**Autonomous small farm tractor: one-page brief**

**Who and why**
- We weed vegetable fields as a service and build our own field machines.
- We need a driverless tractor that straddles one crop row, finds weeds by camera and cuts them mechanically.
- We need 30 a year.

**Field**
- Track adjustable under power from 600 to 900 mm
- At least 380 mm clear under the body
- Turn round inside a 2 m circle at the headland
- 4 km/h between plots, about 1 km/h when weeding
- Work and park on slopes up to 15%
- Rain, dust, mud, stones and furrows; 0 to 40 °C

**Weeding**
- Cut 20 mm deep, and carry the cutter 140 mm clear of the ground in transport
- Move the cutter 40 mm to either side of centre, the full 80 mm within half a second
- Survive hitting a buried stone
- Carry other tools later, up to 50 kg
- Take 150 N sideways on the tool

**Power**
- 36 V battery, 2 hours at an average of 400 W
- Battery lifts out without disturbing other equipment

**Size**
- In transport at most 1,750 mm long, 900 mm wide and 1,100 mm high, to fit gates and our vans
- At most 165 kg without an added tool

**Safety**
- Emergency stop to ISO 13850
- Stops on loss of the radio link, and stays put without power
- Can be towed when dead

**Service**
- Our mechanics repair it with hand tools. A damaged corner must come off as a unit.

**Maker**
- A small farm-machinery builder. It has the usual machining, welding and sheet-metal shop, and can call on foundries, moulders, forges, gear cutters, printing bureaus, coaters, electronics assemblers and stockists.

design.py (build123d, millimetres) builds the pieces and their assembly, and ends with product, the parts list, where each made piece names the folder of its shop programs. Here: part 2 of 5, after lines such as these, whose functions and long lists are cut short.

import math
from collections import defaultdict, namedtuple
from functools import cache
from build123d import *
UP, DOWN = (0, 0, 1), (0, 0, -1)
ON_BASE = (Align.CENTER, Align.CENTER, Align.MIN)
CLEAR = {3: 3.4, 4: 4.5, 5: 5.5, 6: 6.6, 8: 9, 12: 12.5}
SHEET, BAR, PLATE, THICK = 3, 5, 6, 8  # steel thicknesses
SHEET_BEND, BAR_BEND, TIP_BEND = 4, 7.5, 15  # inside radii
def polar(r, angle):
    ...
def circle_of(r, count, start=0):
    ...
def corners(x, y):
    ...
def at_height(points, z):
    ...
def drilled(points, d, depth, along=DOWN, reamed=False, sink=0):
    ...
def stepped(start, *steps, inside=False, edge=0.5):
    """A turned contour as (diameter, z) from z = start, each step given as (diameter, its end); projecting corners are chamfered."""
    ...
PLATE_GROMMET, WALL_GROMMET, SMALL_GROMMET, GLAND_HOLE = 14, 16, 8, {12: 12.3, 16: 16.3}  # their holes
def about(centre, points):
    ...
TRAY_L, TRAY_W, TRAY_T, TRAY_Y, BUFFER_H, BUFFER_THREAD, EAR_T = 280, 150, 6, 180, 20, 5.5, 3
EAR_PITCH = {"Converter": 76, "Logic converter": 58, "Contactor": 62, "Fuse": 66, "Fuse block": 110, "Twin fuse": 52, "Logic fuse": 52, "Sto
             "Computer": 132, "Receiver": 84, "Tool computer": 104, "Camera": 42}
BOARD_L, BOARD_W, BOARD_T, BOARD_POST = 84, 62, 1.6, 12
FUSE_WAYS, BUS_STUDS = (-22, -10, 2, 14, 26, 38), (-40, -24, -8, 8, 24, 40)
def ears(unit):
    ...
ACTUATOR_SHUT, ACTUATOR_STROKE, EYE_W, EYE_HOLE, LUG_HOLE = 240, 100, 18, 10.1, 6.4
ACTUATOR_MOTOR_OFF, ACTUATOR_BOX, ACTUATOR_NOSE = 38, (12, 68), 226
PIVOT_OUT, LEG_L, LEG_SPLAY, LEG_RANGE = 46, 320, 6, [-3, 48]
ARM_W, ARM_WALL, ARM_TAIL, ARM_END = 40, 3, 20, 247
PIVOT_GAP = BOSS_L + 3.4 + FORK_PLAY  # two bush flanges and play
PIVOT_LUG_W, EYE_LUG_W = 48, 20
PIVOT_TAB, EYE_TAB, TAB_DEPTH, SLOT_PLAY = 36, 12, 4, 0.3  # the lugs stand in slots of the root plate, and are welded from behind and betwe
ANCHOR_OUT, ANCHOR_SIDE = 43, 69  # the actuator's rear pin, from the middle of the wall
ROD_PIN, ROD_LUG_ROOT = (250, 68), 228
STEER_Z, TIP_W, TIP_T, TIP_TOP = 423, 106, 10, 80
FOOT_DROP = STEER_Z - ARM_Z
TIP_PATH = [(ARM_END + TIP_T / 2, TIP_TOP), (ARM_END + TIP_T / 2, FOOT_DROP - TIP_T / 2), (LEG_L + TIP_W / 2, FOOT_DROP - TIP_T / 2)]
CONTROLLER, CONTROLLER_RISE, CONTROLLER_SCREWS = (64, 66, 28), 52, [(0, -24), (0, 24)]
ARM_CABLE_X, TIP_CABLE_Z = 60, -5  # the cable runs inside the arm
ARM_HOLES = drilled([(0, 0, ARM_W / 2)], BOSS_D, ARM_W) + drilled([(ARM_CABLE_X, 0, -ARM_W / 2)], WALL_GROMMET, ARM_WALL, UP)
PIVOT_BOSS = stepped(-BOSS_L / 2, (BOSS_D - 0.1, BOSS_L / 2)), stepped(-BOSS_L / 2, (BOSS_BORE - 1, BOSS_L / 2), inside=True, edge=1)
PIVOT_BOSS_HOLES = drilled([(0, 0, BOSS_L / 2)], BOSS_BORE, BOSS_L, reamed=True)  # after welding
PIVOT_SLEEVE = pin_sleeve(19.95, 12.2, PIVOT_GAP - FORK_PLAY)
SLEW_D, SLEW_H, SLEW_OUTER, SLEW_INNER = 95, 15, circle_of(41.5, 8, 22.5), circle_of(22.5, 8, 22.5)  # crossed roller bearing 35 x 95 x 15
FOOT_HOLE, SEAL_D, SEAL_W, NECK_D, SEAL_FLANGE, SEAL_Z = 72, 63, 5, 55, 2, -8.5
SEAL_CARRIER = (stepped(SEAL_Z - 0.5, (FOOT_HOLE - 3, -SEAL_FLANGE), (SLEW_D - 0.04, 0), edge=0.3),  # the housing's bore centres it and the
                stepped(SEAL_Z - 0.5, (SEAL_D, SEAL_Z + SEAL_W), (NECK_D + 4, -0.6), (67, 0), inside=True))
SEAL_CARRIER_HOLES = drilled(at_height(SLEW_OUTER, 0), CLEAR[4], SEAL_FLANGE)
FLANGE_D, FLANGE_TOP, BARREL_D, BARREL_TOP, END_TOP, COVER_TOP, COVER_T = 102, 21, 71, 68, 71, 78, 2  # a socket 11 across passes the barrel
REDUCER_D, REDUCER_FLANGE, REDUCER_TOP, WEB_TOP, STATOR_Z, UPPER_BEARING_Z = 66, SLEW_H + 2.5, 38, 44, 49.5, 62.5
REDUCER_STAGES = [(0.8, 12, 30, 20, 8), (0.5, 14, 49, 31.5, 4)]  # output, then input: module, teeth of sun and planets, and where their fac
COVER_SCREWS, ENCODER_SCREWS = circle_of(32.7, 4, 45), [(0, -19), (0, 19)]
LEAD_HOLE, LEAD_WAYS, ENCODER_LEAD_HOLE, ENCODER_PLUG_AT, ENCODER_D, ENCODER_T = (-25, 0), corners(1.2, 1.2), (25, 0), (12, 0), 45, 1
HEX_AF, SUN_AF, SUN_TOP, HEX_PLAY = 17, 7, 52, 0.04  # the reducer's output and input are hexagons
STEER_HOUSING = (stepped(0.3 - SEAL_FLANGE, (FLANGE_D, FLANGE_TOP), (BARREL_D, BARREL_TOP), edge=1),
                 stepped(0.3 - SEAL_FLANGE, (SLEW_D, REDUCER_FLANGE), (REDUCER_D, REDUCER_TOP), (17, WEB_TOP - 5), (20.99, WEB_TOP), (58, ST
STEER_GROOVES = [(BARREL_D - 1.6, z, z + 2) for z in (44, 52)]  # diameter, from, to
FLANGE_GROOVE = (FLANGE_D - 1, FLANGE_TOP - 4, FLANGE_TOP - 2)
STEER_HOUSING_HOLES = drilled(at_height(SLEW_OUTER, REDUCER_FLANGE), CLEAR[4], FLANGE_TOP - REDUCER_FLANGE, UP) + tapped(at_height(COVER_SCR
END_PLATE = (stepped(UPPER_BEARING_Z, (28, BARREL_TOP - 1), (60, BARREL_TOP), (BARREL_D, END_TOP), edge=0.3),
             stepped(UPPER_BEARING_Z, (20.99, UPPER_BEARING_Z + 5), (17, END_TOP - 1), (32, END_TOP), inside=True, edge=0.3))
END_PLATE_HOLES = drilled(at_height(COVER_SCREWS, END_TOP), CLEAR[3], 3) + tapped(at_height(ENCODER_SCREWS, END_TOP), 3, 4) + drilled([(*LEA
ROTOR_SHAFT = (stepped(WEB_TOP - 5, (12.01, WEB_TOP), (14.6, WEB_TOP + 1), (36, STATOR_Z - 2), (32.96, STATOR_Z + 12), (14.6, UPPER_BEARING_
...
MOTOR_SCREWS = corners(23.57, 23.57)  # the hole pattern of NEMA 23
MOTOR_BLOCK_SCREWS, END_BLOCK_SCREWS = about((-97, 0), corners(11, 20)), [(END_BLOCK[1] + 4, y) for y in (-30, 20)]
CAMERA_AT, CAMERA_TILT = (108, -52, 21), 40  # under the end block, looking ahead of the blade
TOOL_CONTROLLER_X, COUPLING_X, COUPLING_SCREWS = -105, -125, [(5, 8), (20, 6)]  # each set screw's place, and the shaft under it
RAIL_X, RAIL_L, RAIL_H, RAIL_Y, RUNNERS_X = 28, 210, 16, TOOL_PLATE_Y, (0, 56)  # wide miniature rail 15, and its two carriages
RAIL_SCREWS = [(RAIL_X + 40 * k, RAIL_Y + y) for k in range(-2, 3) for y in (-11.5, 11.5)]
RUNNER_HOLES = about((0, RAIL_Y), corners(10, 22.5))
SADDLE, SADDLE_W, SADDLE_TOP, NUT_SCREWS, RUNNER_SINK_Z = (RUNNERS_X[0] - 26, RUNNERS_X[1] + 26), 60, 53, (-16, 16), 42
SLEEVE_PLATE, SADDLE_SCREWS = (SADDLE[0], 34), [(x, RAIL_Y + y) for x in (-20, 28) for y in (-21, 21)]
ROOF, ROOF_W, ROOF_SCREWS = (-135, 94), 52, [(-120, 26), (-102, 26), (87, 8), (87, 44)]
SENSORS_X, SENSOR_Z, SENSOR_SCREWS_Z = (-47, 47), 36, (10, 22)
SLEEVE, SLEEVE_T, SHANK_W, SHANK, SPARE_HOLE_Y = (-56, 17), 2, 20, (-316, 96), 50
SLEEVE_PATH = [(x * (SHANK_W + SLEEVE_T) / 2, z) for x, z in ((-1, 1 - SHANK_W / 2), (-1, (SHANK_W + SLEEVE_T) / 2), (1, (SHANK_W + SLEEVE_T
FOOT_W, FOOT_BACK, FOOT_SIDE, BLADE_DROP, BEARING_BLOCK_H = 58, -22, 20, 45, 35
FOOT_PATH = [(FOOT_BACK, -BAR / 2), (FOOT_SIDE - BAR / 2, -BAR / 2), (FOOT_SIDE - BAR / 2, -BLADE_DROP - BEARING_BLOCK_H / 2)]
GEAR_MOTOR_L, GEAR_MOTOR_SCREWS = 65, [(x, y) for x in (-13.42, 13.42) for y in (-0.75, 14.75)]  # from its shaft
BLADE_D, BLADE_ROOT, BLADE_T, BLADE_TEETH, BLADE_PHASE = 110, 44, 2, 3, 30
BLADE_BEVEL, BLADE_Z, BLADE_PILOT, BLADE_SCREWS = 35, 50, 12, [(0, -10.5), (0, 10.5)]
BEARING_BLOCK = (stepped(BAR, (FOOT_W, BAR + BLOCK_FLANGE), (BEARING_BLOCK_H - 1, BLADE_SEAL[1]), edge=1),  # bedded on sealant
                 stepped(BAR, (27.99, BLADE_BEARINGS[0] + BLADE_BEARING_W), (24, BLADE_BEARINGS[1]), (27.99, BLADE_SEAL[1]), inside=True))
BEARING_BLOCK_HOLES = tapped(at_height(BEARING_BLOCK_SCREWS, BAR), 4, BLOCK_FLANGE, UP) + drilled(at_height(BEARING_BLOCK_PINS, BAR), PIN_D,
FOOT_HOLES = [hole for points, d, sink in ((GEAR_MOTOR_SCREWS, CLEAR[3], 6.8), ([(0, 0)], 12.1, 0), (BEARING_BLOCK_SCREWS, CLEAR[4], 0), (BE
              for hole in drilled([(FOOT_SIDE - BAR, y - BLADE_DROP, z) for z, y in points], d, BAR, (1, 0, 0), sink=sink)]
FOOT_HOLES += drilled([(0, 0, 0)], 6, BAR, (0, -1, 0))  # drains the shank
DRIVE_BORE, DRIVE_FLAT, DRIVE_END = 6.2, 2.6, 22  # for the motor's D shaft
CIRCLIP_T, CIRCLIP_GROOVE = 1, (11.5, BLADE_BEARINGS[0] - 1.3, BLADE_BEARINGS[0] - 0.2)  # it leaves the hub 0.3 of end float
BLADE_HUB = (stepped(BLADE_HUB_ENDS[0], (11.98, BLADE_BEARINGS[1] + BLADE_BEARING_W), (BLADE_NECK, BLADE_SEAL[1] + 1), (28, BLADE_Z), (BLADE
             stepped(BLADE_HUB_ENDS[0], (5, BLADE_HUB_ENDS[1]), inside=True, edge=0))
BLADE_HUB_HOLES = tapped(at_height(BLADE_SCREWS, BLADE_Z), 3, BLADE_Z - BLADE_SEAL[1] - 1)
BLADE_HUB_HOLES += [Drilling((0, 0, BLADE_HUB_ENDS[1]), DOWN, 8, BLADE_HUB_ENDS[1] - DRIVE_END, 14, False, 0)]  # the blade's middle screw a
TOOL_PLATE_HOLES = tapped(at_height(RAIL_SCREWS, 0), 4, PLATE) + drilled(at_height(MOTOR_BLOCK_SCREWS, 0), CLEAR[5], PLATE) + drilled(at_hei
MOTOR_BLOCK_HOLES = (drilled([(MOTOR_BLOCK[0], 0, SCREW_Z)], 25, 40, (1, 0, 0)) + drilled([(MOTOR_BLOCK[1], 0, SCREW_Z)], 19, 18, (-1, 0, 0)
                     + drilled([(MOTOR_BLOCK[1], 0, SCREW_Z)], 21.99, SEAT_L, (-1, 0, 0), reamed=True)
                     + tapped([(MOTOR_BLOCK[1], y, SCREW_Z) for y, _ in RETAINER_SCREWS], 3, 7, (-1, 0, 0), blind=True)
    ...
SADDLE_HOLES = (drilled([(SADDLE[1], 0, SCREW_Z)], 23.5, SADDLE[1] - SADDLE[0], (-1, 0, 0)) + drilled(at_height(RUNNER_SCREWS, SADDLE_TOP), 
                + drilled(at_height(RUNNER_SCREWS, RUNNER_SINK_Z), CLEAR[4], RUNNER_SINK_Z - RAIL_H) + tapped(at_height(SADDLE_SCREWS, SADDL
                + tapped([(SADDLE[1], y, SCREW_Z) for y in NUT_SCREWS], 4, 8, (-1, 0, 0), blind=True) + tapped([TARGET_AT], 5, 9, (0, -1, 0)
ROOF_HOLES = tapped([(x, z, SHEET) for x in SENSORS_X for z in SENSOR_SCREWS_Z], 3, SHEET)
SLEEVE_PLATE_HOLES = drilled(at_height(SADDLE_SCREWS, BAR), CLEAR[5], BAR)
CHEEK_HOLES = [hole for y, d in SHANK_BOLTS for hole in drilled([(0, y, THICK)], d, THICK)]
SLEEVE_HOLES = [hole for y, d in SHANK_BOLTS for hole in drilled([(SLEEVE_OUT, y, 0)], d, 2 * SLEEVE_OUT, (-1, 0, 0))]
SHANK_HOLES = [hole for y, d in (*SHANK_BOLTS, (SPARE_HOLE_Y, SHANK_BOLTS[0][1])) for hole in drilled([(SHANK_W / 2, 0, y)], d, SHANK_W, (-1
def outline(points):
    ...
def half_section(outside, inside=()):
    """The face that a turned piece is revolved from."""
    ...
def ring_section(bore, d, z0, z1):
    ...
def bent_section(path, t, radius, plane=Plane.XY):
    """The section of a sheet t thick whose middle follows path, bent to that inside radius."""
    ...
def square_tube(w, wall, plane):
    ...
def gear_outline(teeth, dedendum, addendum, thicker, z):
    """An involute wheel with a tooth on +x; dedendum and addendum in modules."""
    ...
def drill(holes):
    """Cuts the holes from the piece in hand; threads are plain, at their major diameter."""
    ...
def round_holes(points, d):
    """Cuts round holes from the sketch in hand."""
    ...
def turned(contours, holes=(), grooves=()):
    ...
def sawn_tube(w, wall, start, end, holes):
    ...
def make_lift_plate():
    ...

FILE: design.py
def make_root_plate():
    with BuildPart() as plate:
        add(make_lift_plate())
        with BuildSketch():
            for x, gap, tab in ((0, PIVOT_GAP, PIVOT_TAB), (ANCHOR_SIDE, ARM_W, EYE_TAB)):
                with Locations((x, -(gap + PLATE) / 2), (x, (gap + PLATE) / 2)):
                    Rectangle(tab + SLOT_PLAY, PLATE + SLOT_PLAY)
        extrude(amount=PLATE, mode=Mode.SUBTRACT)
    return plate.part


def make_pivot_lug():
    with BuildPart() as lug:
        with BuildSketch() as shape:
            with Locations((PLATE - PIVOT_OUT, 0)):
                Rectangle(PIVOT_OUT - PLATE + 22, PIVOT_LUG_W, align=(Align.MIN, Align.CENTER))
            fillet(shape.vertices().group_by(Axis.X)[-1], 14)
            with Locations((PLATE - PIVOT_OUT, 0)):
                Rectangle(2 * TAB_DEPTH, PIVOT_TAB)
            round_holes([(0, 0)], CLEAR[12])
        extrude(amount=PLATE)
    return lug.part


def make_anchor_lug():
    with BuildPart() as lug:
        with BuildSketch():
            Rectangle(ANCHOR_OUT - PLATE, EYE_LUG_W, align=(Align.MAX, Align.CENTER))
            Circle(EYE_LUG_W / 2)
            with Locations((PLATE - ANCHOR_OUT, 0)):
                Rectangle(2 * TAB_DEPTH, EYE_TAB)
            round_holes([(0, 0)], LUG_HOLE)
        extrude(amount=PLATE)
    return lug.part


def make_arm():
    with BuildPart() as arm:
        extrude(square_tube(ARM_W, ARM_WALL, Plane.YZ.offset(-ARM_TAIL)), ARM_TAIL + ARM_END)
        drill(ARM_HOLES)
    return arm.part


def make_pivot_boss():
    return turned(PIVOT_BOSS, PIVOT_BOSS_HOLES)


def make_pivot_sleeve():
    return turned(PIVOT_SLEEVE)


def rod_lug(tail):
    """It is welded to the arm and round the tip bracket's edge; tail: its corners on the side away from the pin."""
    (x, y), r = ROD_PIN, EYE_LUG_W / 2
    with BuildPart() as lug:
        with BuildSketch():
            Polygon(*tail, (ARM_END, TIP_W / 2), (x + r, TIP_W / 2), (x + r, y), (x - r, y), (ROD_LUG_ROOT, ARM_W / 2), align=None)
            with Locations(ROD_PIN):
                Circle(r)
            round_holes([ROD_PIN], LUG_HOLE)
        extrude(amount=PLATE / 2, both=True)
    return lug.part


def make_rod_lug():
    return rod_lug([(ROD_LUG_ROOT, -ARM_W / 4), (ARM_END, -ARM_W / 4)])


def make_lower_rod_lug():
    return rod_lug([(ROD_LUG_ROOT, -ARM_W / 2), (ARM_END - 10, 3 - TIP_W / 2), (ARM_END, 3 - TIP_W / 2)])


def make_tip_bracket():
    with BuildPart() as bracket:
        extrude(bent_section(TIP_PATH, TIP_T, TIP_BEND, Plane.XZ), TIP_W / 2, both=True)
        with BuildSketch(Plane.XY.offset(FOOT_DROP)):  # round nose, and room for the seal's carrier
            with Locations((LEG_L, 0)):
                Rectangle(TIP_W, 2 * TIP_W, align=(Align.MIN, Align.CENTER))
                Circle(TIP_W / 2, mode=Mode.SUBTRACT)
                Circle(FOOT_HOLE / 2)
        extrude(amount=-TIP_T, mode=Mode.SUBTRACT)
        with BuildSketch(Plane.YZ.offset(ARM_END)):  # shoulders, and the cable's way out of the arm
            for side in (-1, 1):
                add(outline([(side * TIP_W / 2, TIP_TOP - 30), (side * TIP_W / 2, TIP_TOP), (side * (TIP_W / 2 - 13), TIP_TOP)][::side]))
            with Locations((0, TIP_CABLE_Z)):
                Circle(PLATE_GROMMET / 2)
        extrude(amount=TIP_T, mode=Mode.SUBTRACT)
        drill(TIP_HOLES)
    return bracket.part


def make_leg_spacer():
    return turned(LEG_SPACER)


def make_leg_sleeve():
    return turned(LEG_SLEEVE)


# ======== Steering drive and fork

def make_steering_housing():
    return turned(STEER_HOUSING, STEER_HOUSING_HOLES, [FLANGE_GROOVE, *STEER_GROOVES])


def make_seal_carrier():
    return turned(SEAL_CARRIER, SEAL_CARRIER_HOLES)


def make_end_plate():
    return turned(END_PLATE, END_PLATE_HOLES)


def broached(contours, flats, holes=()):
    """A turned piece with a hexagon through it."""
    with BuildPart() as piece:
        revolve(half_section(*contours), Axis.Z)
        with BuildSketch():
            RegularPolygon((flats + HEX_PLAY) / 2, 6, major_radius=False)
        extrude(amount=COVER_TOP, both=True, mode=Mode.SUBTRACT)
        drill(holes)
    return piece.part


def make_rotor_shaft():
    return broached(ROTOR_SHAFT, SUN_AF)


def make_sensor_shaft():
    with BuildPart() as shaft:
        with Locations((0, 0, SENSOR_SHAFT_Z)):
            Cylinder(SENSOR_SHAFT_D / 2, MAGNET_Z - SENSOR_SHAFT_Z, align=ON_BASE)
    return shaft.part


def make_output_hub():
    return broached(OUTPUT_HUB, HEX_AF, OUTPUT_HUB_HOLES)


def make_encoder_board():
    with BuildPart() as board:
        with BuildSketch():
            Circle(ENCODER_D / 2)
            round_holes(ENCODER_SCREWS, 3.2)
        extrude(amount=ENCODER_T)
    return board.part


def make_steering_cover():
    with BuildPart() as cover:
        revolve(half_section(stepped(END_TOP, (BARREL_D, COVER_TOP)), [(60, END_TOP), (60, COVER_TOP - COVER_T), (0, COVER_TOP - COVER_T)]), Axis.Z)
        drill(drilled(at_height(COVER_SCREWS, COVER_TOP), CLEAR[3], COVER_TOP - END_TOP) + drilled(at_height([LEAD_HOLE, ENCODER_LEAD_HOLE], COVER_TOP), SMALL_GROMMET, COVER_T + 1))
    return cover.part


def make_fork_top():
    with BuildPart() as plate:
        with BuildSketch() as shape:
            Rectangle(FORK_IN + THICK + 7, 2 * FORK_R, align=(Align.MAX, Align.CENTER))
            fillet(shape.vertices().group_by(Axis.X)[0], 3)
            Circle(FORK_R)
            round_holes([(0, 0)], 30.3)
        extrude(amount=THICK)
        drill(FORK_TOP_HOLES)
    return plate.part


def make_fork_side():
    with BuildPart() as plate:
        with BuildSketch() as shape:
            with Locations((0, FORK_RISE)):
                Rectangle(FORK_W, FORK_RISE + FORK_CHIN, align=(Align.CENTER, Align.MAX))
            fillet(shape.vertices().group_by(Axis.Y)[0], 35)
            with Locations((0, -FORK_CHIN)):  # dropout for the axle's flats
                Rectangle(AXLE_FLATS + 0.3, 2 * FORK_CHIN, mode=Mode.SUBTRACT)
            add(axle_slot(), mode=Mode.SUBTRACT)
            round_holes(RELEASE_SCREWS[:1], RELEASE_HOLE)
        extrude(amount=THICK)
        drill(FORK_SIDE_HOLES)
    return plate.part


def axle_slot():
    with BuildSketch() as slot:
        Circle(AXLE_THREAD / 2 + 0.15)
        Rectangle(AXLE_FLATS + 0.3, 2 * AXLE_THREAD, mode=Mode.INTERSECT)
    return slot.sketch


def make_torque_plate():
    with BuildPart() as plate:
        with BuildSketch():
            RectangleRounded(92, 40, 10)
            add(axle_slot(), mode=Mode.SUBTRACT)
            round_holes(TORQUE_BOLTS, CLEAR[6])
        extrude(amount=PLATE)
    return plate.part


def make_seat_washer():
    with BuildPart() as washer:
        with BuildSketch():
            Circle(SEAT_WASHER_D / 2)
            add(axle_slot(), mode=Mode.SUBTRACT)
        extrude(amount=PLATE)
    return washer.part


# ======== Motor wheel

def make_axle():
    with BuildPart() as axle:
        revolve(half_section(*AXLE), Axis.Z)
        with Locations(*((side * (AXLE_FLATS / 2 + 5), 0, AXLE_TAIL) for side in (-1, 1))):
            Box(10, 20, AXLE_SHOULDER - AXLE_TAIL, align=ON_BASE, mode=Mode.SUBTRACT)
        for r, z in KEYS:
            with BuildSketch(Plane.XZ.offset(KEY_DEPTH - r)):
                with Locations((0, z)):
                    SlotOverall(KEY_L, KEY_W, rotation=90)
            extrude(amount=-KEY_W, mode=Mode.SUBTRACT)
        drill(AXLE_HOLES)
    return axle.part


def shell_casting(stock):
    """Drum, spokes and felloe, parted through the spokes; stock is left on the faces that are turned."""
    lean = math.tan(math.radians(DRAFT))
    r, z0, z1, web, half = DRUM_D / 2, DRUM[0] - stock, DRUM[1] + stock, SPOKE_T / 2, FELLOE_W / 2
    hole, outer, inner = DRUM_BORE / 2 - 3, FELLOE_D / 2 + stock, FELLOE_BORE / 2
    foot = r + (-web - DRUM[0]) * lean
    side = [(hole, 0), (hole - z0 * lean * bool(stock), z0), (r - stock * lean, z0), (foot, -web), (inner, -web), (inner + (half - web) * lean, -half), (outer, -half), (outer + half * lean * bool(stock), 0),
            (outer, half + stock), (inner + (half + stock - web) * lean, half + stock), (inner, web), (foot, web), (foot - (z1 - web) * lean, z1), (hole + z1 * lean * bool(stock), z1)]
    with BuildPart() as casting:
        with BuildSketch(Plane.XZ) as section:
            Polygon(*side, align=None)
            fillet([v for v in section.vertices() if abs(abs(v.Y) - web) < 1e-6], 3)
        revolve(axis=Axis.Z)
        with PolarLocations((foot + inner) / 2 - 0.2, SPOKES):
            add(shell_window(inner - foot - 3, 2 * math.pi * (foot + inner) / 2 / SPOKES - SPOKE_W), mode=Mode.SUBTRACT)
        with BuildSketch(Plane.XY.offset(VALVE_Z - 6)) as notch:  # open outward, with 3 to spare each side of the valve
            with Locations((0, inner + 4)):
                Rectangle(VALVE_NOTCH, 14)
        extrude(notch.sketch, half + stock, taper=-2, mode=Mode.SUBTRACT)
    return casting.part


def shell_window(radial, along):
    with BuildPart() as window:
        with BuildSketch() as shape:
            RectangleRounded(radial, along, 3)
        for way in (UP, DOWN):
            extrude(shape.sketch, SPOKE_T / 2 + 3, dir=way, taper=-2)
    return window.part


def make_hub_shell():
    with BuildPart() as shell:
        add(shell_casting(0))
        revolve(half_section(SHELL_BORE), Axis.Z, mode=Mode.SUBTRACT)
        drill(SHELL_HOLES)
    return shell.part


def make_wheel_rim():
    outside, inside = RIM
    with BuildPart() as rim:
        with BuildSketch(Plane.XZ) as section:
            Polygon(*((d / 2, z) for d, z, *_ in [*outside[:2], *RIM_BED, *outside[2:], *reversed(inside)]), align=None)
            for d, z, radius in RIM_BED:
                fillet(section.vertices().sort_by_distance((d / 2, z, 0))[0], radius)
        revolve(axis=Axis.Z)
        drill(WHEEL_RIM_HOLES)
    return rim.part


def make_hub_cover():
    with BuildPart() as cover:
        add(turned(HUB_COVER, HUB_COVER_HOLES, [ORING_GROOVE]))
        with BuildSketch(Plane.XY.offset(COVER_BOSS[0])):
            Circle(BRAKE_BOSS_D)
            Rectangle(BRAKE_FLATS, BRAKE_FLATS, mode=Mode.SUBTRACT)
        extrude(amount=FLATS_END - COVER_BOSS[0], mode=Mode.SUBTRACT)
    return cover.part

def make_hub_cap():
    return turned(HUB_CAP, HUB_CAP_HOLES, [CAP_GROOVE])


def make_rotor_ring():
    return turned(ROTOR_RING)


def make_rotor_disc():
    return turned(ROTOR_DISC, ROTOR_DISC_HOLES)


def hobbed(blank, teeth, face):
    with BuildPart() as wheel:
        revolve(half_section(*blank), Axis.Z)
        gaps = Face(Wire.make_circle(MODULE * teeth, Plane.XY.offset(face[0]))) - gear_outline(teeth, 1.25, 1.05, -BACKLASH, face[0])
        extrude(gaps, face[1] - face[0], dir=UP, mode=Mode.SUBTRACT)
    return wheel.part


def make_sun_gear():
    return hobbed(SUN, SUN_TEETH, SUN_FACE)


def make_planet():
    return hobbed(PLANET, PLANET_TEETH, PLANET_FACE)


def make_ring_gear():
    with BuildPart() as ring:
        revolve(half_section(*RING_GEAR), Axis.Z)
        extrude(gear_outline(RING_TEETH, *RING_TOOTH, BACKLASH, RING[0]), RING[1] - RING[0], dir=UP, mode=Mode.SUBTRACT)
    return ring.part


def make_planet_pin():
    return turned(PLANET_PIN)


def make_carrier():
    with BuildPart() as carrier:
        revolve(half_section(*CARRIER), Axis.Z)
        Box(KEY_W, KEYWAY_TO, 100, align=(Align.CENTER, Align.MIN, Align.CENTER), mode=Mode.SUBTRACT)
        drill(CARRIER_HOLES)
    return carrier.part


def make_hall_board():
    with BuildPart() as board:
        with BuildSketch():
            with BuildLine():
                arcs = [CenterArc((0, 0), r, 270 - HALL_SPAN / 2, HALL_SPAN) for r in HALL_R]
                for end in (0, 1):
                    Line(arcs[0] @ end, arcs[1] @ end)
            make_face()
            round_holes(HALL_SCREWS, 3.2)
        extrude(amount=BOARD_T, dir=UP)
    return board.part


# ======== Lift

def make_upright():
    return sawn_tube(TUBE_W, TUBE_WALL, *UPRIGHT, UPRIGHT_HOLES)


def make_cross_tube():
    return sawn_tube(TUBE_W, TUBE_WALL, -CROSS_L / 2, CROSS_L / 2, CROSS_HOLES)


def make_hanger_tube():
    return sawn_tube(TUBE_W, TUBE_WALL, -CROSS_L / 2, CROSS_L / 2, HANGER_HOLES)


def make_head_lug():
    with BuildPart() as lug:
        with BuildSketch():
            root = -HEAD_OUT - TUBE_W / 2
            Polygon((root, -LINK_W / 2), (root + TUBE_W, -LINK_W / 2), (0, -11), (0, 11), (root + TUBE_W, LINK_W / 2), (root, LINK_W / 2), align=None)
            Circle(11)
            round_holes([(0, 0)], LUG_HOLE)
        extrude(amount=BAR / 2, both=True)
    return lug.part


def make_shelf():
    with BuildPart() as shelf:
        extrude(bent_section(SHELF_PATH, SHEET, SHEET_BEND, Plane.YZ), SHELF_L, dir=(1, 0, 0))
        for points, d in ((CASE_SCREWS, 5), (COMPUTER_SCREWS, 4)):
            drill(drilled(at_height(about((CASE_X, 0), points), 0), CLEAR[d], SHEET))
    return shelf.part


def link_bar(eared):
    with BuildPart() as bar:
        with BuildSketch() as shape:
            with Locations((LINK_L / 2, 0)):
                SlotCenterToCenter(LINK_L, LINK_W)
            if eared:
                with Locations((LINK_EAR[0], LINK_EAR[1] / 2)):
                    SlotCenterToCenter(LINK_EAR[1], 22, rotation=90)
                fillet([v for v in shape.vertices() if abs(v.Y - LINK_W / 2) < 1e-3 and 0 < v.X < LINK_L - 1], 3)
                round_holes([LINK_EAR], LUG_HOLE)
            round_holes([(0, 0), (LINK_SPARE_HOLE, 0), (LINK_L, 0)], 8.3)
        extrude(amount=BAR / 2, both=True)
    return bar.part


def make_upper_bar():
    return link_bar(True)


def make_lower_bar():
    return link_bar(False)


def make_link_sleeve():
    return turned(LINK_SLEEVE)


def make_head_spacer():
    return turned(HEAD_SPACER)


def make_ear_spacer():
    return turned(EAR_SPACER)


def make_head_sleeve():
    return turned(HEAD_SLEEVE)


def make_ear_sleeve():
    return turned(EAR_SLEEVE)


def make_hanger_spacer():
    return turned(HANGER_SPACER)


# ======== Tool head

POST = (-LINK_W / 2, UPPER_Z - LOWER_Z + LINK_W / 2)


def make_post():
    return sawn_tube(TUBE_W, TUBE_WALL, *POST, POST_HOLES)


def make_tool_plate():
    with BuildPart() as plate:
        with BuildSketch():
            with Locations((0, TOOL_PLATE_Y)):
                RectangleRounded(*TOOL_PLATE, 16)
            round_holes(about((0, TOOL_PLATE_Y), corners(TOOL_PLATE[0] / 2 - 45, 26)), CLEAR[6])  # for further tools
        extrude(amount=-PLATE)
        drill(TOOL_PLATE_HOLES)
    return plate.part


def make_motor_block():
    with BuildPart() as block:
        with Locations((sum(MOTOR_BLOCK) / 2, 0, 0)):
            Box(MOTOR_BLOCK[1] - MOTOR_BLOCK[0], BLOCK_W, BLOCK_W, align=ON_BASE)
        drill(MOTOR_BLOCK_HOLES)
    return block.part


def make_retainer():
    with BuildPart() as plate:
        with BuildSketch():
            RectangleRounded(44, 26, 4)
            round_holes([(0, 0)], 19)
            round_holes(RETAINER_SCREWS, CLEAR[3])
        extrude(amount=RETAINER_T)
    return plate.part


def make_end_block():
    """A hood over the rail's far end, which the saddle runs into, with the camera's seat under it."""
    (start, end), top, (x, y, z) = END_BLOCK, BLOCK_W / 2, CAMERA_AT
    rise, run = (20 * f(math.radians(CAMERA_TILT)) for f in (math.sin, math.cos))
    with BuildPart() as block:
        with BuildSketch(Plane.YZ.offset(start)):
            Polygon((END_BLOCK_LOW, 0), (top, 0), (top, 54), (16, 66), (END_BLOCK_LOW, 66), align=None)
        extrude(amount=end - start)
        with BuildSketch(Plane.YZ.offset(x)):
            Polygon((END_BLOCK_LOW + 1, 4), (y - rise, z - run), (y + rise, z + run), align=None)
        extrude(amount=EAR_PITCH["Camera"] / 2 + 6, both=True)
        with BuildSketch(Plane.YZ.offset(start)):
            Polygon((END_BLOCK_LOW + 3, 0), (top - 5, 0), (top - 5, 54), (14, 63), (END_BLOCK_LOW + 3, 63), align=None)
        extrude(amount=end - start - 3, mode=Mode.SUBTRACT)
        with Locations(*END_BLOCK_SCREWS):  # outside the hood, so that the screws' heads clear the post
            Box(11, 16, 15, align=ON_BASE)
        drill(drilled(at_height(END_BLOCK_SCREWS, 0), 3.3, 13, UP))
        drill(drilled([(x, top, z) for x, z in ROOF_SCREWS[2:]], 4, 5, (0, -1, 0)))
        drill(drilled([(x + ear, y, z) for ear, _ in ears("Camera")], 2.3, 9, (0, run / 20, -rise / 20)))
    return block.part


def make_saddle():
    with BuildPart() as saddle:
        with Locations((sum(SADDLE) / 2, RAIL_Y, RAIL_H)):
            Box(SADDLE[1] - SADDLE[0], SADDLE_W, SADDLE_TOP - RAIL_H, align=ON_BASE)
        drill(SADDLE_HOLES)
    return saddle.part


def make_slide_roof():
    with BuildPart() as roof:
        with BuildSketch():
            with Locations((sum(ROOF) / 2, ROOF_W / 2)):
                RectangleRounded(ROOF[1] - ROOF[0], ROOF_W, 2)
            round_holes(ROOF_SCREWS, CLEAR[3])
            round_holes([(x, SENSOR_Z) for x in SENSORS_X], 9)
        extrude(amount=SHEET)
        drill(ROOF_HOLES)
    return roof.part


def make_sensor_bracket():
    with BuildPart() as bracket:
        with BuildSketch(Plane.YZ):
            Polygon((2, 0), (ROOF_W + 1, 0), (ROOF_W + 1, -3), (ROOF_W + 6, -3), (ROOF_W + 6, 9), (2, 9), align=None)
        extrude(amount=9, both=True)
        with BuildSketch():  # pocket for the sensor's lower nut
            with Locations((0, SENSOR_Z)):
                RegularPolygon(13.4 / 2, 6, major_radius=False, rotation=90)
        extrude(amount=4.2, mode=Mode.SUBTRACT)
        drill(drilled([(0, z, 9) for z in SENSOR_SCREWS_Z], CLEAR[3], 10) + drilled([(0, SENSOR_Z, 9)], 8.5, 10))
    return bracket.part


def make_sleeve_plate():
    with BuildPart() as plate:
        with BuildSketch():
            with Locations((sum(SLEEVE_PLATE) / 2, RAIL_Y)):
                RectangleRounded(SLEEVE_PLATE[1] - SLEEVE_PLATE[0], SADDLE_W, 3)
        extrude(amount=BAR)
        drill(SLEEVE_PLATE_HOLES)
    return plate.part


def make_cheek():
    with BuildPart() as cheek:
        with BuildSketch():
            with Locations((-SHANK_W / 2, SLEEVE[0])):
                Rectangle(SHANK_W + SLEEVE_T, SLEEVE[1] - SLEEVE[0], align=(Align.MIN, Align.MIN))
        extrude(amount=THICK)
        drill(CHEEK_HOLES)
    return cheek.part


def make_sleeve():
    """A channel, open toward the saddle, so that its legs close on the shank."""
    with BuildPart() as sleeve:
        extrude(bent_section(SLEEVE_PATH, SLEEVE_T, SLEEVE_T, Plane.XZ.offset(-SLEEVE[0])), SLEEVE[1] - SLEEVE[0], dir=(0, 1, 0))
        drill(SLEEVE_HOLES)
    return sleeve.part


def make_shank():
    return sawn_tube(SHANK_W, TUBE_WALL, *SHANK, SHANK_HOLES)


def make_tool_foot():
    with BuildPart() as foot:
        extrude(bent_section(FOOT_PATH, BAR, BAR_BEND), FOOT_W / 2, both=True)
        drill(FOOT_HOLES)
    return foot.part


def make_bearing_block():
    with BuildPart() as block:
        add(turned(BEARING_BLOCK, BEARING_BLOCK_HOLES))
        Box(2 * FOOT_W, BEARING_BLOCK_H, BLADE_Z, align=ON_BASE, mode=Mode.INTERSECT)
    return block.part


def make_blade_hub():
    with BuildPart() as hub:
        add(turned(BLADE_HUB, BLADE_HUB_HOLES, [CIRCLIP_GROOVE]))
        with BuildSketch():
            Circle(DRIVE_BORE / 2)
            with Locations((DRIVE_FLAT, 0)):
                Rectangle(DRIVE_BORE, DRIVE_BORE, align=(Align.MIN, Align.CENTER), mode=Mode.SUBTRACT)
        extrude(amount=BLADE_Z + BLADE_T, mode=Mode.SUBTRACT)
    return hub.part


BLADE_EDGES = [(polar(BLADE_D / 2, a), polar(BLADE_ROOT / 2, a + 180 / BLADE_TEETH)) for a in range(BLADE_PHASE, 360, 360 // BLADE_TEETH)]  # tip to root


def blade_blank():
    with BuildPart() as blank:
        with BuildSketch():
            Polygon(*(p for edge in BLADE_EDGES for p in edge), align=None)
            round_holes([(0, 0)], BLADE_PILOT)
            round_holes(BLADE_SCREWS, CLEAR[3])
        extrude(amount=BLADE_T)
    return blank.part


def make_blade():
    with BuildPart() as blade:
        add(blade_blank())
        for tip, root in BLADE_EDGES:  # the leading edges are bevelled
            along = Vector(root) - Vector(tip)
            with BuildSketch(Plane(Vector(tip) - along * 0.3, Vector(UP).cross(along), along)):
                Polygon((0, 0), (BLADE_T / math.tan(math.radians(BLADE_BEVEL)), BLADE_T), (0, BLADE_T), align=None)
            extrude(amount=1.3 * along.length, mode=Mode.SUBTRACT)
    return blade.part


# ======== Standard parts

CAP_HEADS = {3: (5.5, 2.5), 4: (7, 3), 5: (8.5, 4)}  # head, key
BUTTON_HEADS = {3: (5.7, 1.65, 2), 4: (7.6, 2.2, 2.5), 5: (9.5, 2.75, 3), 8: (14, 4.4, 5)}  # head, its height, key
HEXAGONS = {4: (7, 2.8), 5: (8, 3.5), 6: (10, 4), 8: (13, 5.3), 12: (18, 7.5), 16: (24, 10), 20: (30, 12.5)}  # across flats, a bolt's head height
LOCK_NUTS = {4: (3.2, 5), 5: (4.7, 6.2), 6: (5.2, 7), 8: (6.8, 9.2), 12: (10.8, 14.4)}  # hexagon's height, whole height
THIN_NUTS = {8: 4, 12: 6, 16: 8}
BEARINGS = {"608": (8, 22, 7), "6001": (12, 28, 8), "6005": (25, 47, 12), "6801": (12, 21, 5), "6902": (15, 28, 7)}


def shank_contour(d, length):
    return [(0.8 * d, -length), (d, 0.1 * d - length), (d, 0)]


def socket_screw(contour, key, depth):
    with BuildPart() as screw:
        revolve(half_section(contour), Axis.Z)
        with BuildSketch(Plane.XY.offset(contour[-1][1])):
            RegularPolygon(key / 2, 6, major_radius=False)
        extrude(amount=-depth, mode=Mode.SUBTRACT)
    return screw.part


def make_cap_screw(d, length):
    head, key = CAP_HEADS[d]
    return socket_screw([*shank_contour(d, length), (head, 0), (head, 0.9 * d), (0.9 * head, d)], key, 0.55 * d)


def make_button_screw(d, length):
    head, high, key = BUTTON_HEADS[d]
    return socket_screw([*shank_contour(d, length), (head, 0), (head, 0.15 * high), (0.9 * head, 0.4 * high), (0.7 * head, 0.75 * high), (0.45 * head, high)], key, 0.6 * high)


def make_sunk_screw(d, length):
    return socket_screw([*shank_contour(d, length)[:2], (d, -0.62 * d), (2.24 * d, 0)], 0.625 * d, 0.45 * d)


def make_set_screw(d, length):
    return socket_screw(shank_contour(d, length), d / 2, d / 2)


def make_tapping_screw(d, length):
    with BuildPart() as screw:
        revolve(half_section([(0.2 * d, -length), (d, 0.8 * d - length), (d, 0), (1.9 * d, 0), (1.9 * d, 0.48 * d), (1.24 * d, 0.83 * d)]), Axis.Z)
        with Locations((0, 0, 0.83 * d)):
            for turn in (0, 90):
                Box(d, 0.2 * d, 0.8 * d, rotation=(0, 0, turn), mode=Mode.SUBTRACT)
    return screw.part


def hexagon(flats, high):
    with BuildPart() as body:
        with BuildSketch():
            RegularPolygon(flats / 2, 6, major_radius=False)
        extrude(amount=high)
        revolve(half_section([(flats, 0), (1.2 * flats, 0.08 * flats), (1.2 * flats, high - 0.08 * flats), (flats, high)]), Axis.Z, mode=Mode.INTERSECT)
    return body.part


def make_bolt(d, length):
    with BuildPart() as bolt:
        add(hexagon(*HEXAGONS[d]))
        revolve(half_section(shank_contour(d, length)), Axis.Z)
    return bolt.part


def make_lock_nut(d):
    flats, (high, whole) = HEXAGONS[d][0], LOCK_NUTS[d]
    with BuildPart() as nut:
        add(hexagon(flats, high))
        revolve(half_section([(0.94 * flats, high), (0.8 * flats, whole)]), Axis.Z)
        Hole(d / 2)
    return nut.part


def make_axle_nut():
    return make_panel_nut(AXLE_THREAD, HEXAGONS[AXLE_THREAD][0], 18)


def make_thin_nut(d):
    with BuildPart() as nut:
        add(hexagon(HEXAGONS[d][0], THIN_NUTS[d]))
        Hole(d / 2)
    return nut.part


def make_ring(bore, d, high):
    """A washer, shim or clinch standoff."""
    with BuildPart() as ring:
        revolve(ring_section(bore, d, 0, high), Axis.Z)
    return ring.part


def make_insert():
    return turned(([(4, -5), (4, 0)], [(3, -5), (3, 0)]))


def make_inner_ring(name):
    bore, d, w = BEARINGS[name]
    return turned(([(bore + 0.32 * (d - bore), z) for z in (0, w)], stepped(0, (bore, w), inside=True, edge=0.3)))


def make_outer_ring(name):
    bore, d, w = BEARINGS[name]
    return turned((stepped(0, (d, w), edge=0.3), [(bore + 0.32 * (d - bore) + 0.4, z) for z in (0, w)]))


def make_flanged_bush(bore, d, flange, length):
    wall = (d - bore) / 2
    end = wall - length
    return turned(([(d - 0.8, end), (d, end + 0.8), (d, 0), (flange, 0), (flange, wall)], [(bore, end), (bore, wall)]))


def make_shaft_seal(bore, d, w):
    h = (d - bore) / 2
    side = [(0.93, 0), (1, 0.1), (1, 0.9), (0.93, 1), (0.76, 1), (0.72, 0.28), (0.3, 0.28), (0.32, 0.95), (0.2, 0.95), (0, 0.72), (0.2, 0.28), (0.22, 0)]
    with BuildPart() as seal:
        revolve(outline([(bore / 2 + a * h, 0, b * w) for a, b in side]), Axis.Z)
    return seal.part


def make_o_ring(bore):
    """A 1.5 cord in a groove 1.2 deep, whose inner face has that diameter."""
    with BuildPart() as ring:
        Torus(bore / 2 + 0.6, 0.75)
    return ring.part


def make_wave_washer():
    """Three waves, drawn WAVE_SINK into the faces that it presses on."""
    bore, d, t = WAVE_WASHER
    swing = (WAVE_GAP - t) / 2 + WAVE_SINK
    rims = [Edge.make_spline([(*polar(r, a), (WAVE_GAP - t) / 2 + swing * math.cos(math.radians(3 * a))) for a in range(0, 360, 15)], periodic=True) for r in (bore / 2, d / 2)]
    with BuildPart() as washer:
        add(Solid.extrude(Face.make_surface_from_curves(*rims), (0, 0, t)))
    return washer.part


def make_circlip():
    """DIN 471 12 x 1, as it sits in its groove."""
    r, lug, back, gap = CIRCLIP_GROOVE[0] / 2, 3.3, 1.8, 3.3
    with BuildPart() as ring:
        with BuildSketch():
            with Locations((0, 0.2 * back)):
                Circle(r + 0.8 * back)
            Rectangle(3 * gap, r + lug, align=(Align.CENTER, Align.MAX))
            Circle(r + lug, mode=Mode.INTERSECT)
            Circle(r, mode=Mode.SUBTRACT)
            Rectangle(gap, 2 * r, align=(Align.CENTER, Align.MAX), mode=Mode.SUBTRACT)
            round_holes([polar(r + lug / 2, 270 + side * 26) for side in (-1, 1)], 1.7)
        extrude(amount=CIRCLIP_T)
    return ring.part


def make_key():
    with BuildPart() as key:
        with BuildSketch():
            SlotOverall(KEY_L, KEY_W)
        extrude(amount=KEY_W)
    return key.part


def make_spring_pin():
    return turned((stepped(-PIN_L, (PIN_D, 0), edge=0.3), [(0.6 * PIN_D, z) for z in (-PIN_L, 0)]))


def make_gland(d, ways=((0, 0),), cable=0):
    """ways and cable: the holes of an insert for several cables."""
    flats, neck, cap, high, bore = {12: (15, 12, 16.8, 22, 7.2), 16: (19, 15.2, 21.2, 25, 10)}[d]
    with BuildPart() as gland:
        add(hexagon(flats, 3.5))
        revolve(half_section([(d, -8), (d, 0), (neck, 0), (neck, 5.5), (cap, 5.5), (cap, high - 6), (neck, high)]), Axis.Z)
        drill(drilled(at_height(ways, high), cable or bore, high + 8))
    return gland.part


def make_grommet(hole, sheet, bore, ways=((0, 0),)):
    return turned(([(hole + 0.2, -sheet - 2), (hole + 1.4, -sheet), (hole, -sheet), (hole, 0), (hole + 5, 0), (hole + 4, 2)], []), drilled(at_height(ways, 2), bore, sheet + 4))


def make_cable_tie(length, width, radius, lead=0):
    """Drawn round a section of that size, and round a lead of that diameter on its +x face."""
    with BuildPart() as tie:
        for more, mode in ((1.2, Mode.ADD), (0, Mode.SUBTRACT)):
            with BuildSketch():
                RectangleRounded(length + 2 * more, width + 2 * more, radius + more or 0.05)
                if lead:
                    Polygon(*((length / 2 + more + x, y) for x, y in ((0, radius - width / 2), (lead, -lead / 2), (lead, lead / 2), (0, width / 2 - radius))), align=None)
            extrude(amount=1.8, both=True, mode=mode)
        with Locations((-length / 2 - 2.3, 0)):
            Box(4.6, 6.4, 6.2)
    return tie.part


def make_buffer():
    with BuildPart() as buffer:
        Cylinder(7.5, BUFFER_H, align=ON_BASE)
        drill(drilled([(0, 0, 0)], 4, BUFFER_THREAD, UP) + drilled([(0, 0, BUFFER_H)], 4, BUFFER_THREAD))
    return buffer.part


def make_magnet():
    return turned((stepped(0, (6, 2.5), edge=0.2), []))


# ======== Bought drive units

def make_actuator_gearbox():
    """The rear pin lies along y at the origin, the rod leaves along z, the motor lies at +x."""
    start, end = ACTUATOR_BOX
    with BuildPart() as case:
        with BuildSketch(Plane.XY.offset(start)) as box:
            with Locations((ACTUATOR_MOTOR_OFF / 2, 0)):
                Rectangle(ACTUATOR_MOTOR_OFF + 39, 39)
            fillet(box.vertices().group_by(Axis.X)[-1], 19)
            fillet(box.vertices().group_by(Axis.X)[0], 8)
        extrude(amount=end - start)
        fillet(case.edges().group_by(Axis.Z)[0], 3)
        for z in (start + 12, end - 8):  # joints of the gearbox's covers
            with BuildSketch(Plane.XY.offset(z)):
                Rectangle(200, 60)
                with Locations((ACTUATOR_MOTOR_OFF / 2, 0)):
                    RectangleRounded(ACTUATOR_MOTOR_OFF + 38, 38, 18.9, mode=Mode.SUBTRACT)
                RectangleRounded(38, 38, 7.5, mode=Mode.SUBTRACT)
            extrude(amount=0.8, mode=Mode.SUBTRACT)
        with BuildSketch(Plane.XZ):  # rear eye
            Circle(9)
            Rectangle(18, start + 1, align=(Align.CENTER, Align.MIN))
            round_holes([(0, 0)], EYE_HOLE)
        extrude(amount=EYE_W / 2, both=True)
        with Locations((ACTUATOR_MOTOR_OFF + 6, 0, start)):  # the lead's boot
            Cylinder(4.5, 8)
        with Locations(*((x, y, start) for x in (-12, 32) for y in (-12.5, 12.5))):  # the rear cover's screws, in their wells
            Cylinder(3.4, 6, mode=Mode.SUBTRACT)
            with Locations((0, 0, 3)):
                Cylinder(2.7, 4)
    return case.part


def actuator_tube_section(z, more):
    with BuildSketch(Plane.XY.offset(z)) as section:
        with Locations((0.5, 0)):
            RectangleRounded(35 + more, 30 + more, 11)
        round_holes([(0, 0)], 20.2)
    return section.sketch


def make_actuator_tube():
    with BuildPart() as tube:
        extrude(actuator_tube_section(ACTUATOR_BOX[1], 0), ACTUATOR_NOSE - 11 - ACTUATOR_BOX[1])
        with Locations((12, 0, ACTUATOR_BOX[1] + 7)):  # the clips of the end switches' strip, and their screws
            Box(11, 32, 13)
            Cylinder(3, 36, rotation=(90, 0, 0))
        extrude(Face(Wire.make_circle(10.1, Plane.XY.offset(ACTUATOR_BOX[1]))), 15, mode=Mode.SUBTRACT)
    return tube.part


def make_actuator_nose():
    with BuildPart() as nose:
        extrude(actuator_tube_section(ACTUATOR_NOSE - 11, 1), 11)
    return nose.part


def make_actuator_motor():
    with BuildPart() as motor:
        with Locations((ACTUATOR_MOTOR_OFF, 0, ACTUATOR_BOX[1])):
            add(turned(([(38, 0), (38, 72), (39, 72), (39, 77), (35, 80), (13, 80), (12, 83)], [])))
        with Locations(*((ACTUATOR_MOTOR_OFF + x, 0, ACTUATOR_BOX[1] + 80) for x in (-13, 13))):
            Cylinder(2.5, 3)
    return motor.part


def make_actuator_rod():
    """Its pin lies along y at the origin."""
    with BuildPart() as rod:
        revolve(half_section([(20, ACTUATOR_BOX[1] + 4 - ACTUATOR_SHUT), (20, 8), (18, 9)]), Axis.Z)
        with Locations((0, -EYE_W / 2 - 5, 0), (0, EYE_W / 2 + 5, 0)):
            Box(30, 10, 22, mode=Mode.SUBTRACT)
        Cylinder(EYE_HOLE / 2, 30, rotation=(90, 0, 0), mode=Mode.SUBTRACT)
    return rod.part


def make_slew_outer_ring():
    with BuildPart() as ring:
        revolve(half_section(stepped(0, (SLEW_D, SLEW_H), edge=0.75), [(66.5, 0), (66.5, 3.25), (75, 7.5), (66.5, 11.75), (66.5, SLEW_H)]), Axis.Z)
        drill(drilled(at_height(SLEW_OUTER, SLEW_H), CLEAR[4], SLEW_H))
    return ring.part


def make_slew_inner_ring():
    with BuildPart() as ring:
        revolve(half_section([(65.5, 0), (65.5, 3.25), (66, 3.25), (74.5, 7.5), (66, 11.75), (65.5, 11.75), (65.5, SLEW_H)], stepped(0, (35, SLEW_H), inside=True, edge=0.75)), Axis.Z)
        drill(drilled(at_height(SLEW_INNER, SLEW_H), 4, SLEW_H))
    return ring.part


def make_reducer_ring():
    """Its flange is clamped on the bearing's outer ring."""
    outside = stepped(SLEW_H, (SLEW_D - 0.1, REDUCER_FLANGE), (REDUCER_D - 0.04, REDUCER_TOP - 0.3), edge=0.3)
    inside = stepped(SLEW_H, (REDUCER_D + 1, SLEW_H + 0.5), (57, REDUCER_TOP - 2), (9, REDUCER_TOP - 0.3), inside=True, edge=0)
    return turned((outside, inside), drilled(at_height(SLEW_OUTER, REDUCER_FLANGE), CLEAR[4], REDUCER_FLANGE - SLEW_H))


def make_reducer_sun():
    module, teeth, _, z, _ = REDUCER_STAGES[1]
    with BuildPart() as sun:
        with BuildSketch(Plane.XY.offset(REDUCER_TOP)):
            RegularPolygon(SUN_AF / 2 - 0.02, 6, major_radius=False)
        extrude(amount=SUN_TOP - REDUCER_TOP)
        revolve(half_section(stepped(z + 0.2, (module * (teeth + 2), REDUCER_TOP + 0.5), edge=0.1)), Axis.Z)
        drill(drilled([(0, 0, SUN_TOP)], SENSOR_SHAFT_D + 0.4, SUN_TOP - z))
    return sun.part


def make_reducer_carrier():
    """Both stages' carriers and planets, without teeth, and the hexagon that drives."""
    with BuildPart() as carrier:
        with BuildSketch(Plane.XY.offset(3)):
            RegularPolygon(HEX_AF / 2 - 0.02, 6, major_radius=False)
        extrude(amount=SLEW_H)
        with Locations((0, 0, SLEW_H - 0.4)):
            Cylinder(14, 2, align=ON_BASE)
        for module, sun, planet, z, face in REDUCER_STAGES:
            with Locations((0, 0, z - 3.5)):
                Cylinder(24, 3.5, align=ON_BASE)
            with Locations(*at_height(circle_of(module * (sun + planet) / 2, 3), z)):
                Cylinder(module * (planet - 2.5) / 2, face, align=ON_BASE)
        module, sun, _, z, face = REDUCER_STAGES[0]
        with Locations((0, 0, z)):
            Cylinder(module * sun / 2, face, align=ON_BASE)
        drill(drilled([(0, 0, REDUCER_TOP)], SENSOR_SHAFT_D + 0.04, REDUCER_TOP - SENSOR_SHAFT_Z))
    return carrier.part


def make_steering_stator():
    with BuildPart() as stack:
        revolve(half_section(stepped(0, (60, 10), edge=0.3), [(43, 0), (43, 10)]), Axis.Z)
        with PolarLocations(21.5, 18):
            Box(2.4, 1.2, 30, mode=Mode.SUBTRACT)
    return stack.part


def make_steering_windings():
    with BuildPart() as windings:
        revolve(half_section([(54, -4.5), (56.4, -3.2), (56.4, 0)], [(48, -4.5), (45.6, -3.2), (45.6, 0)]), Axis.Z)
        with Locations((0, 0, -4.5)):
            with PolarLocations(25.5, 18):
                Box(8, 0.9, 6.5, mode=Mode.SUBTRACT)
        mirror(about=Plane.XY.offset(5))
    return windings.part


def make_steering_halls():
    with BuildPart() as board:
        revolve(ring_section(44, 55, 14.5, 15.7), Axis.Z, 150)
    return board.part

def make_steering_magnets():
    with BuildPart() as rotor:
        revolve(half_section([(41.8, -2), (41.8, 12)], stepped(-2, (33, 12), inside=True, edge=0.3)), Axis.Z)
        with PolarLocations(20.9, 20):
            Box(4.8, 0.5, 30, mode=Mode.SUBTRACT)
    return rotor.part


def make_hub_stator():
    with BuildPart() as stator:
        with BuildSketch(Plane.XY.offset(STACK[0])):
            Circle(STACK_R)
            Circle(STACK_R - 3, mode=Mode.SUBTRACT)
            with PolarLocations(STACK_R, TEETH, 180 / TEETH):
                Rectangle(8, 2.5, mode=Mode.SUBTRACT)
            with PolarLocations(38, TEETH):
                Rectangle(16, 4.5)
            Circle(31)
            Circle(26, mode=Mode.SUBTRACT)
        extrude(amount=STACK[1] - STACK[0])
        revolve(half_section([(28, COLLAR[1]), (28, -26), (53, -26), (53, -20), (28, -20), (28, ROTOR_Z - 1)], stepped(COLLAR[1], (STATOR_SEAT, ROTOR_Z - 1), inside=True)), Axis.Z)
        Box(KEY_W, STATOR_SEAT / 2 + KEY_RISE, 100, align=(Align.CENTER, Align.MIN, Align.CENTER), mode=Mode.SUBTRACT)
        with Locations(*at_height(HALL_SCREWS, HALL_Z)):
            Cylinder(3.5, 14, align=ON_BASE)
        drill(drilled(at_height(HALL_SCREWS, HALL_Z), 3, 7, UP))
    return stator.part


def make_hub_windings():
    with BuildPart() as windings:
        with BuildSketch(Plane.YZ.offset(32)):
            with Locations((0, sum(STACK) / 2)):
                RectangleRounded(10.4, STACK[1] - STACK[0] + 8, 4)
                Rectangle(4.5, STACK[1] - STACK[0], mode=Mode.SUBTRACT)
        coil = extrude(amount=12, mode=Mode.PRIVATE)
        with PolarLocations(0, TEETH):
            add(coil)
        revolve(ring_section(62, 66, STACK[0] - 3, STACK[0] - 1), Axis.Z)  # the links between the coils
    return windings.part


def make_hub_magnets():
    with BuildPart() as magnets:
        revolve(ring_section(2 * STACK_R + 1.2, MAGNET_SEAT - 0.05, *STACK), Axis.Z)
        with PolarLocations(STACK_R, POLES):
            Box(6, 1, 100, mode=Mode.SUBTRACT)
    return magnets.part


def make_brake():
    """Coil, springs and armature, then the discs' rooms with a steel plate between them, and the counter plate with the seal's seat."""
    inside = stepped(0, (SEAT_WASHER_D + 0.4, BRAKE_BACK), (BRAKE_BORE, BRAKE_L - BRAKE_SEAL_W), (BRAKE_SEAL_D, BRAKE_L), inside=True, edge=0.3)
    with BuildPart() as body:
        revolve(half_section(stepped(0, (BRAKE_D, BRAKE_L)), inside), Axis.Z)
        for z in BRAKE_DISCS:
            revolve(ring_section(BRAKE_BORE - 1, BRAKE_DISC_D + 0.6, z - 0.1, z + BRAKE_DISC_T + 0.1), Axis.Z, mode=Mode.SUBTRACT)
        revolve(ring_section(SEAT_WASHER_D, SEAT_WASHER_D + 2.4, BRAKE_RING_Z - 1, BRAKE_RING_Z + 1), Axis.Z, mode=Mode.SUBTRACT)
        revolve(ring_section(BRAKE_D - 1, BRAKE_D + 1, BRAKE_DISCS[0] - 4, BRAKE_DISCS[0] - 3.2), Axis.Z, mode=Mode.SUBTRACT)  # the gasketed joint of its housing
        drill(drilled(at_height(BRAKE_SCREWS, BRAKE_L), CLEAR[4], BRAKE_L, sink=9) + drilled(at_height(RELEASE_SCREWS, 0), 5, RELEASE_L + 1.5, UP))
    return body.part


def make_brake_disc():
    with BuildPart() as disc:
        with BuildSketch():
            Circle(BRAKE_DISC_D / 2)
            with BuildSketch(mode=Mode.SUBTRACT):
                Circle(BRAKE_BOSS_D / 2 + 0.2)
                Rectangle(BRAKE_FLATS + 0.2, BRAKE_FLATS + 0.2, mode=Mode.INTERSECT)
        extrude(amount=BRAKE_DISC_T)
    return disc.part


def tyre_section(points, heel=False):
    """A face that is symmetric about the tyre's middle, closed across the beads."""
    both = [Vector(r, 0, z) for r, z in [*points, *((r, -z) for r, z in points[-2::-1])]]
    arcs = [Edge.make_three_point_arc(*both[k:k + 3]) for k in range(0, len(both) - 2, 2)]
    bead = [(TYRE_BORE / 2 + HEEL_R, points[0][1]), (TYRE_BORE / 2, points[0][1] - HEEL_R)] if heel else [(TYRE_BORE / 2, points[0][1])]
    seat = [both[-1], *(Vector(r, 0, -z) for r, z in bead), *(Vector(r, 0, z) for r, z in reversed(bead)), both[0]]
    return Face(Wire([*arcs, *(Edge.make_line(a, b) for a, b in zip(seat, seat[1:]))]))


def make_tyre():
    carcass = [(LIP_D / 2 + 0.5, BEAD_HALF), (116, 41), (138, 46), (155, 42), (167, 31), (177, 0)]
    air = [(LIP_D / 2 + 0.5, BEAD_HALF - 7), (118, 34), (138, 39), (151, 36), (161, 27), (169, 0)]
    crown = [(134, 42), (150, 47), (170, 47), (177, 43), (182, 35), (TYRE_R, 0)]
    with BuildPart() as lug:
        with BuildSketch(Plane.YZ.offset(128)):
            with BuildLine():
                edges = ThreePointArc((-26, 52), (-12, 22), (13, -5)), ThreePointArc((27, 9), (6, 29), (-6, 52))
                ThreePointArc(edges[0] @ 1, (26, -4), edges[1] @ 0)
                Line(edges[1] @ 1, edges[0] @ 0)
            make_face()
        extrude(amount=70, dir=(1, 0, 0))
        revolve(tyre_section(crown), Axis.Z, mode=Mode.INTERSECT)
    with BuildPart() as tyre:
        revolve(tyre_section(carcass, heel=True), Axis.Z)
        for side in (-1, 1):  # the side wall's ribs
            for r, z in ((108, 35.5), (135, 45.5)):
                revolve(outline([(r - 1.5, 0, side * (z - 3)), (r + 1.5, 0, side * (z - 2)), (r + 0.8, 0, side * (z + 1.2)), (r - 0.8, 0, side * (z + 1.2))]), Axis.Z)
        with PolarLocations(0, LUGS):
            add(lug.part)
        with PolarLocations(0, LUGS, 180 / LUGS):
            add(lug.part.mirror(Plane.XY))
        revolve(tyre_section(air), Axis.Z, mode=Mode.SUBTRACT)
    return tyre.part


def make_valve():
    """An elbow whose foot lies on the rim's bore at z = 0, and whose mouth points along y."""
    with BuildPart() as valve:
        revolve(half_section(stepped(-10, (10, 0), edge=0.3)), Axis.Z)
        with Locations(Plane((0, 0, -6.5), z_dir=(0, 1, 0))):
            Cylinder(3, 28, align=ON_BASE)
        with Locations(Plane((0, 28, -6.5), z_dir=(0, 1, 0))):
            Cylinder(3.8, 9, align=ON_BASE)
        drill(drilled([(0, 0, 0)], VALVE_D, 6) + drilled([(0, 0, -6)], 2.5, 1.8) + drilled([(0, 28, -6.5)], 2.5, 28, (0, -1, 0)))
    return valve.part


def make_valve_screw():
    """Hollow, with its bonded seal under the head; a 3 mm key turns it."""
    with BuildPart() as screw:
        add(socket_screw([*shank_contour(VALVE_D, VALVE_SCREW_L), (11, 0), (11, 1.8), (8, 3)], 3, 2.5))
        Hole(1.25)
    return screw.part


def make_panel_nut(d, flats, high):
    with BuildPart() as nut:
        add(hexagon(flats, high))
        Hole(d / 2)
    return nut.part


def make_controller_case():
    with BuildPart() as case:
        with BuildSketch():
            RectangleRounded(*CONTROLLER[:2], 3)
            round_holes(CONTROLLER_SCREWS, CLEAR[4])
        extrude(amount=CONTROLLER[2])
    return case.part


def make_controller_sink():
    with BuildPart() as sink:
        with Locations((0, 0, CONTROLLER[2])):
            Box(52, 38, 16, align=ON_BASE)
        with Locations((0, 0, CONTROLLER[2] + 3)):
            with GridLocations(6, 0, 8, 1):
                Box(3.6, 40, 16, align=ON_BASE, mode=Mode.SUBTRACT)
    return sink.part


def make_controller_terminals():
    with BuildPart() as strip:
        with Locations((-CONTROLLER[0] / 2 - 4, 0, 14)):
            Box(8, 54, 12)
        drill(drilled([(-CONTROLLER[0] / 2 - 8, 6.4 * k - 22.4, 14) for k in range(8)], 3.6, 5, (1, 0, 0)))
    return strip.part


def make_slide_motor():
    with BuildPart() as motor:
        with BuildSketch():
            RectangleRounded(57, 57, 4)
            round_holes(MOTOR_SCREWS, CLEAR[4])
        extrude(amount=-5)
        revolve(half_section([(22, -51), (24, -49), (53, -49), (57, -47), (57, -5), (24.9, -5), (24.9, 1.6)]), Axis.Z)
        Hole(4.05)
    return motor.part


def make_slide_motor_shaft():
    return turned((stepped(-51, (8, 21)), []))


def make_coupling():
    return turned((stepped(0, (20, 25)), [(8, 0), (8, 12), (6, 12), (6, 25)]), drilled([(-10, 0, z) for z, _ in COUPLING_SCREWS], 4, 9, (1, 0, 0)), [(12, 10, 11), (12, 14, 15)])


def make_ball_screw():
    """Along z, in the slide's measure across the robot."""
    return turned((stepped(MOTOR_BLOCK[1] - 33, (6, MOTOR_BLOCK[1] - 21), (8, MOTOR_BLOCK[1]), (10, SCREW_END), edge=0.3), []))


def make_ball_nut():
    with BuildPart() as nut:
        with BuildSketch():
            Circle(20)
            Rectangle(25, 50, mode=Mode.INTERSECT)
            round_holes([(0, y) for y in NUT_SCREWS], CLEAR[4])
        extrude(amount=NUT_FLANGE)
        with Locations((0, 0, -18)):
            Cylinder(11.5, 18, align=ON_BASE)
        Hole(5.05)
    return nut.part


def rail_section(more):
    w, waist = 21 + more, 19.8 + more
    side = [(w, 0), (w, 4.5), (waist, 5.5), (waist, 7), (w, 8), (w, 9.5 + more)]
    return outline([(0, RAIL_Y + y, z) for y, z in [*side, *((-y, z) for y, z in reversed(side))]])


def make_rail():
    with BuildPart() as rail:
        extrude(Pos(RAIL_X, 0) * rail_section(0), RAIL_L / 2, both=True)
        with Locations(*at_height(RAIL_SCREWS, 9.5)):
            CounterBoreHole(CLEAR[4] / 2, 4, 4.5)
    return rail.part


def make_runner():
    with BuildPart() as runner:
        with Locations((0, RAIL_Y, 3.4)):
            Box(54.8, 60, RAIL_H - 3.4, align=ON_BASE)
        extrude(rail_section(0.05), 30, both=True, mode=Mode.SUBTRACT)
        drill(drilled(at_height(RUNNER_HOLES, RAIL_H), 4, 4.5))
    return runner.part


def make_end_sensor():
    return turned((stepped(-SHEET, (8, 17)), []))


def make_blade_motor():
    with BuildPart() as motor:
        with Locations((0, 7, 0)):
            add(turned(([(10, -GEAR_MOTOR_L), (10, 2 - GEAR_MOTOR_L), (33, 2 - GEAR_MOTOR_L), (36, 4 - GEAR_MOTOR_L), (36, -22), (37, -22), (37, 0)], [])))
        Cylinder(6, 6, align=ON_BASE)
        drill(drilled(at_height(GEAR_MOTOR_SCREWS, 0), 3, 4) + drilled([(0, 0, 6)], 6.06, 12) + drilled([(0, 0, -3)], 16.4, 3))
    return motor.part


def make_blade_motor_shaft():
    with BuildPart() as shaft:
        revolve(half_section(stepped(-5.9, (16, -3.1), (6, 21))), Axis.Z)  # with its gear
        with Locations((5.5, 0, 6)):
            Box(6, 6, 15, align=ON_BASE, mode=Mode.SUBTRACT)
    return shaft.part


# ======== Bought electrics

def eared_unit(unit, length, width, high, studs=(), fins=0, screw=4):
    """A closed unit on a base with a screw hole at each end."""
    with BuildPart() as case:
        with BuildSketch():
            RectangleRounded(EAR_PITCH[unit] + 10, min(width, 22), 4)
            round_holes(ears(unit), CLEAR[screw])
        extrude(amount=EAR_T)
        with BuildSketch():
            RectangleRounded(length, width, min(length, width) / 2 - 0.5 if length == width else 3)
        extrude(amount=high)
        if fins:
            with Locations((0, 0, high)):
                with GridLocations((length - 10) / fins, 0, fins, 1):
                    Box(3.5, width, 12, mode=Mode.SUBTRACT)
        for x in studs:
            with Locations((x, 0, high)):
                Cylinder(3, 10, align=ON_BASE)
    return case.part


def make_converter():
    return eared_unit("Converter", 64, 58, 32, fins=7)


def make_logic_converter():
    return eared_unit("Logic converter", 46, 32, 20, fins=5)


def make_stop_relay():
    return eared_unit("Stop relay", 70, 22, 60)


def make_contactor():
    return eared_unit("Contactor", 48, 48, 56, studs=(-13, 13))


def make_fuse():
    return eared_unit("Fuse", 54, 26, 20, studs=(-18, 18))


def make_bus_bar():
    return eared_unit("Bus bar", 98, 20, 14, studs=BUS_STUDS)


def make_fuse_block():
    with BuildPart() as block:
        add(eared_unit("Fuse block", 98, 36, 14, studs=BUS_STUDS[:1]))
        with Locations(*((x, -6, 14) for x in FUSE_WAYS)):  # blade fuses
            Box(5, 19, 12, align=ON_BASE)
    return block.part


def make_twin_fuse():
    return eared_unit("Twin fuse", 40, 20, 24)


def make_brake_fuse():
    return eared_unit("Brake fuse", 14, 24, 24)
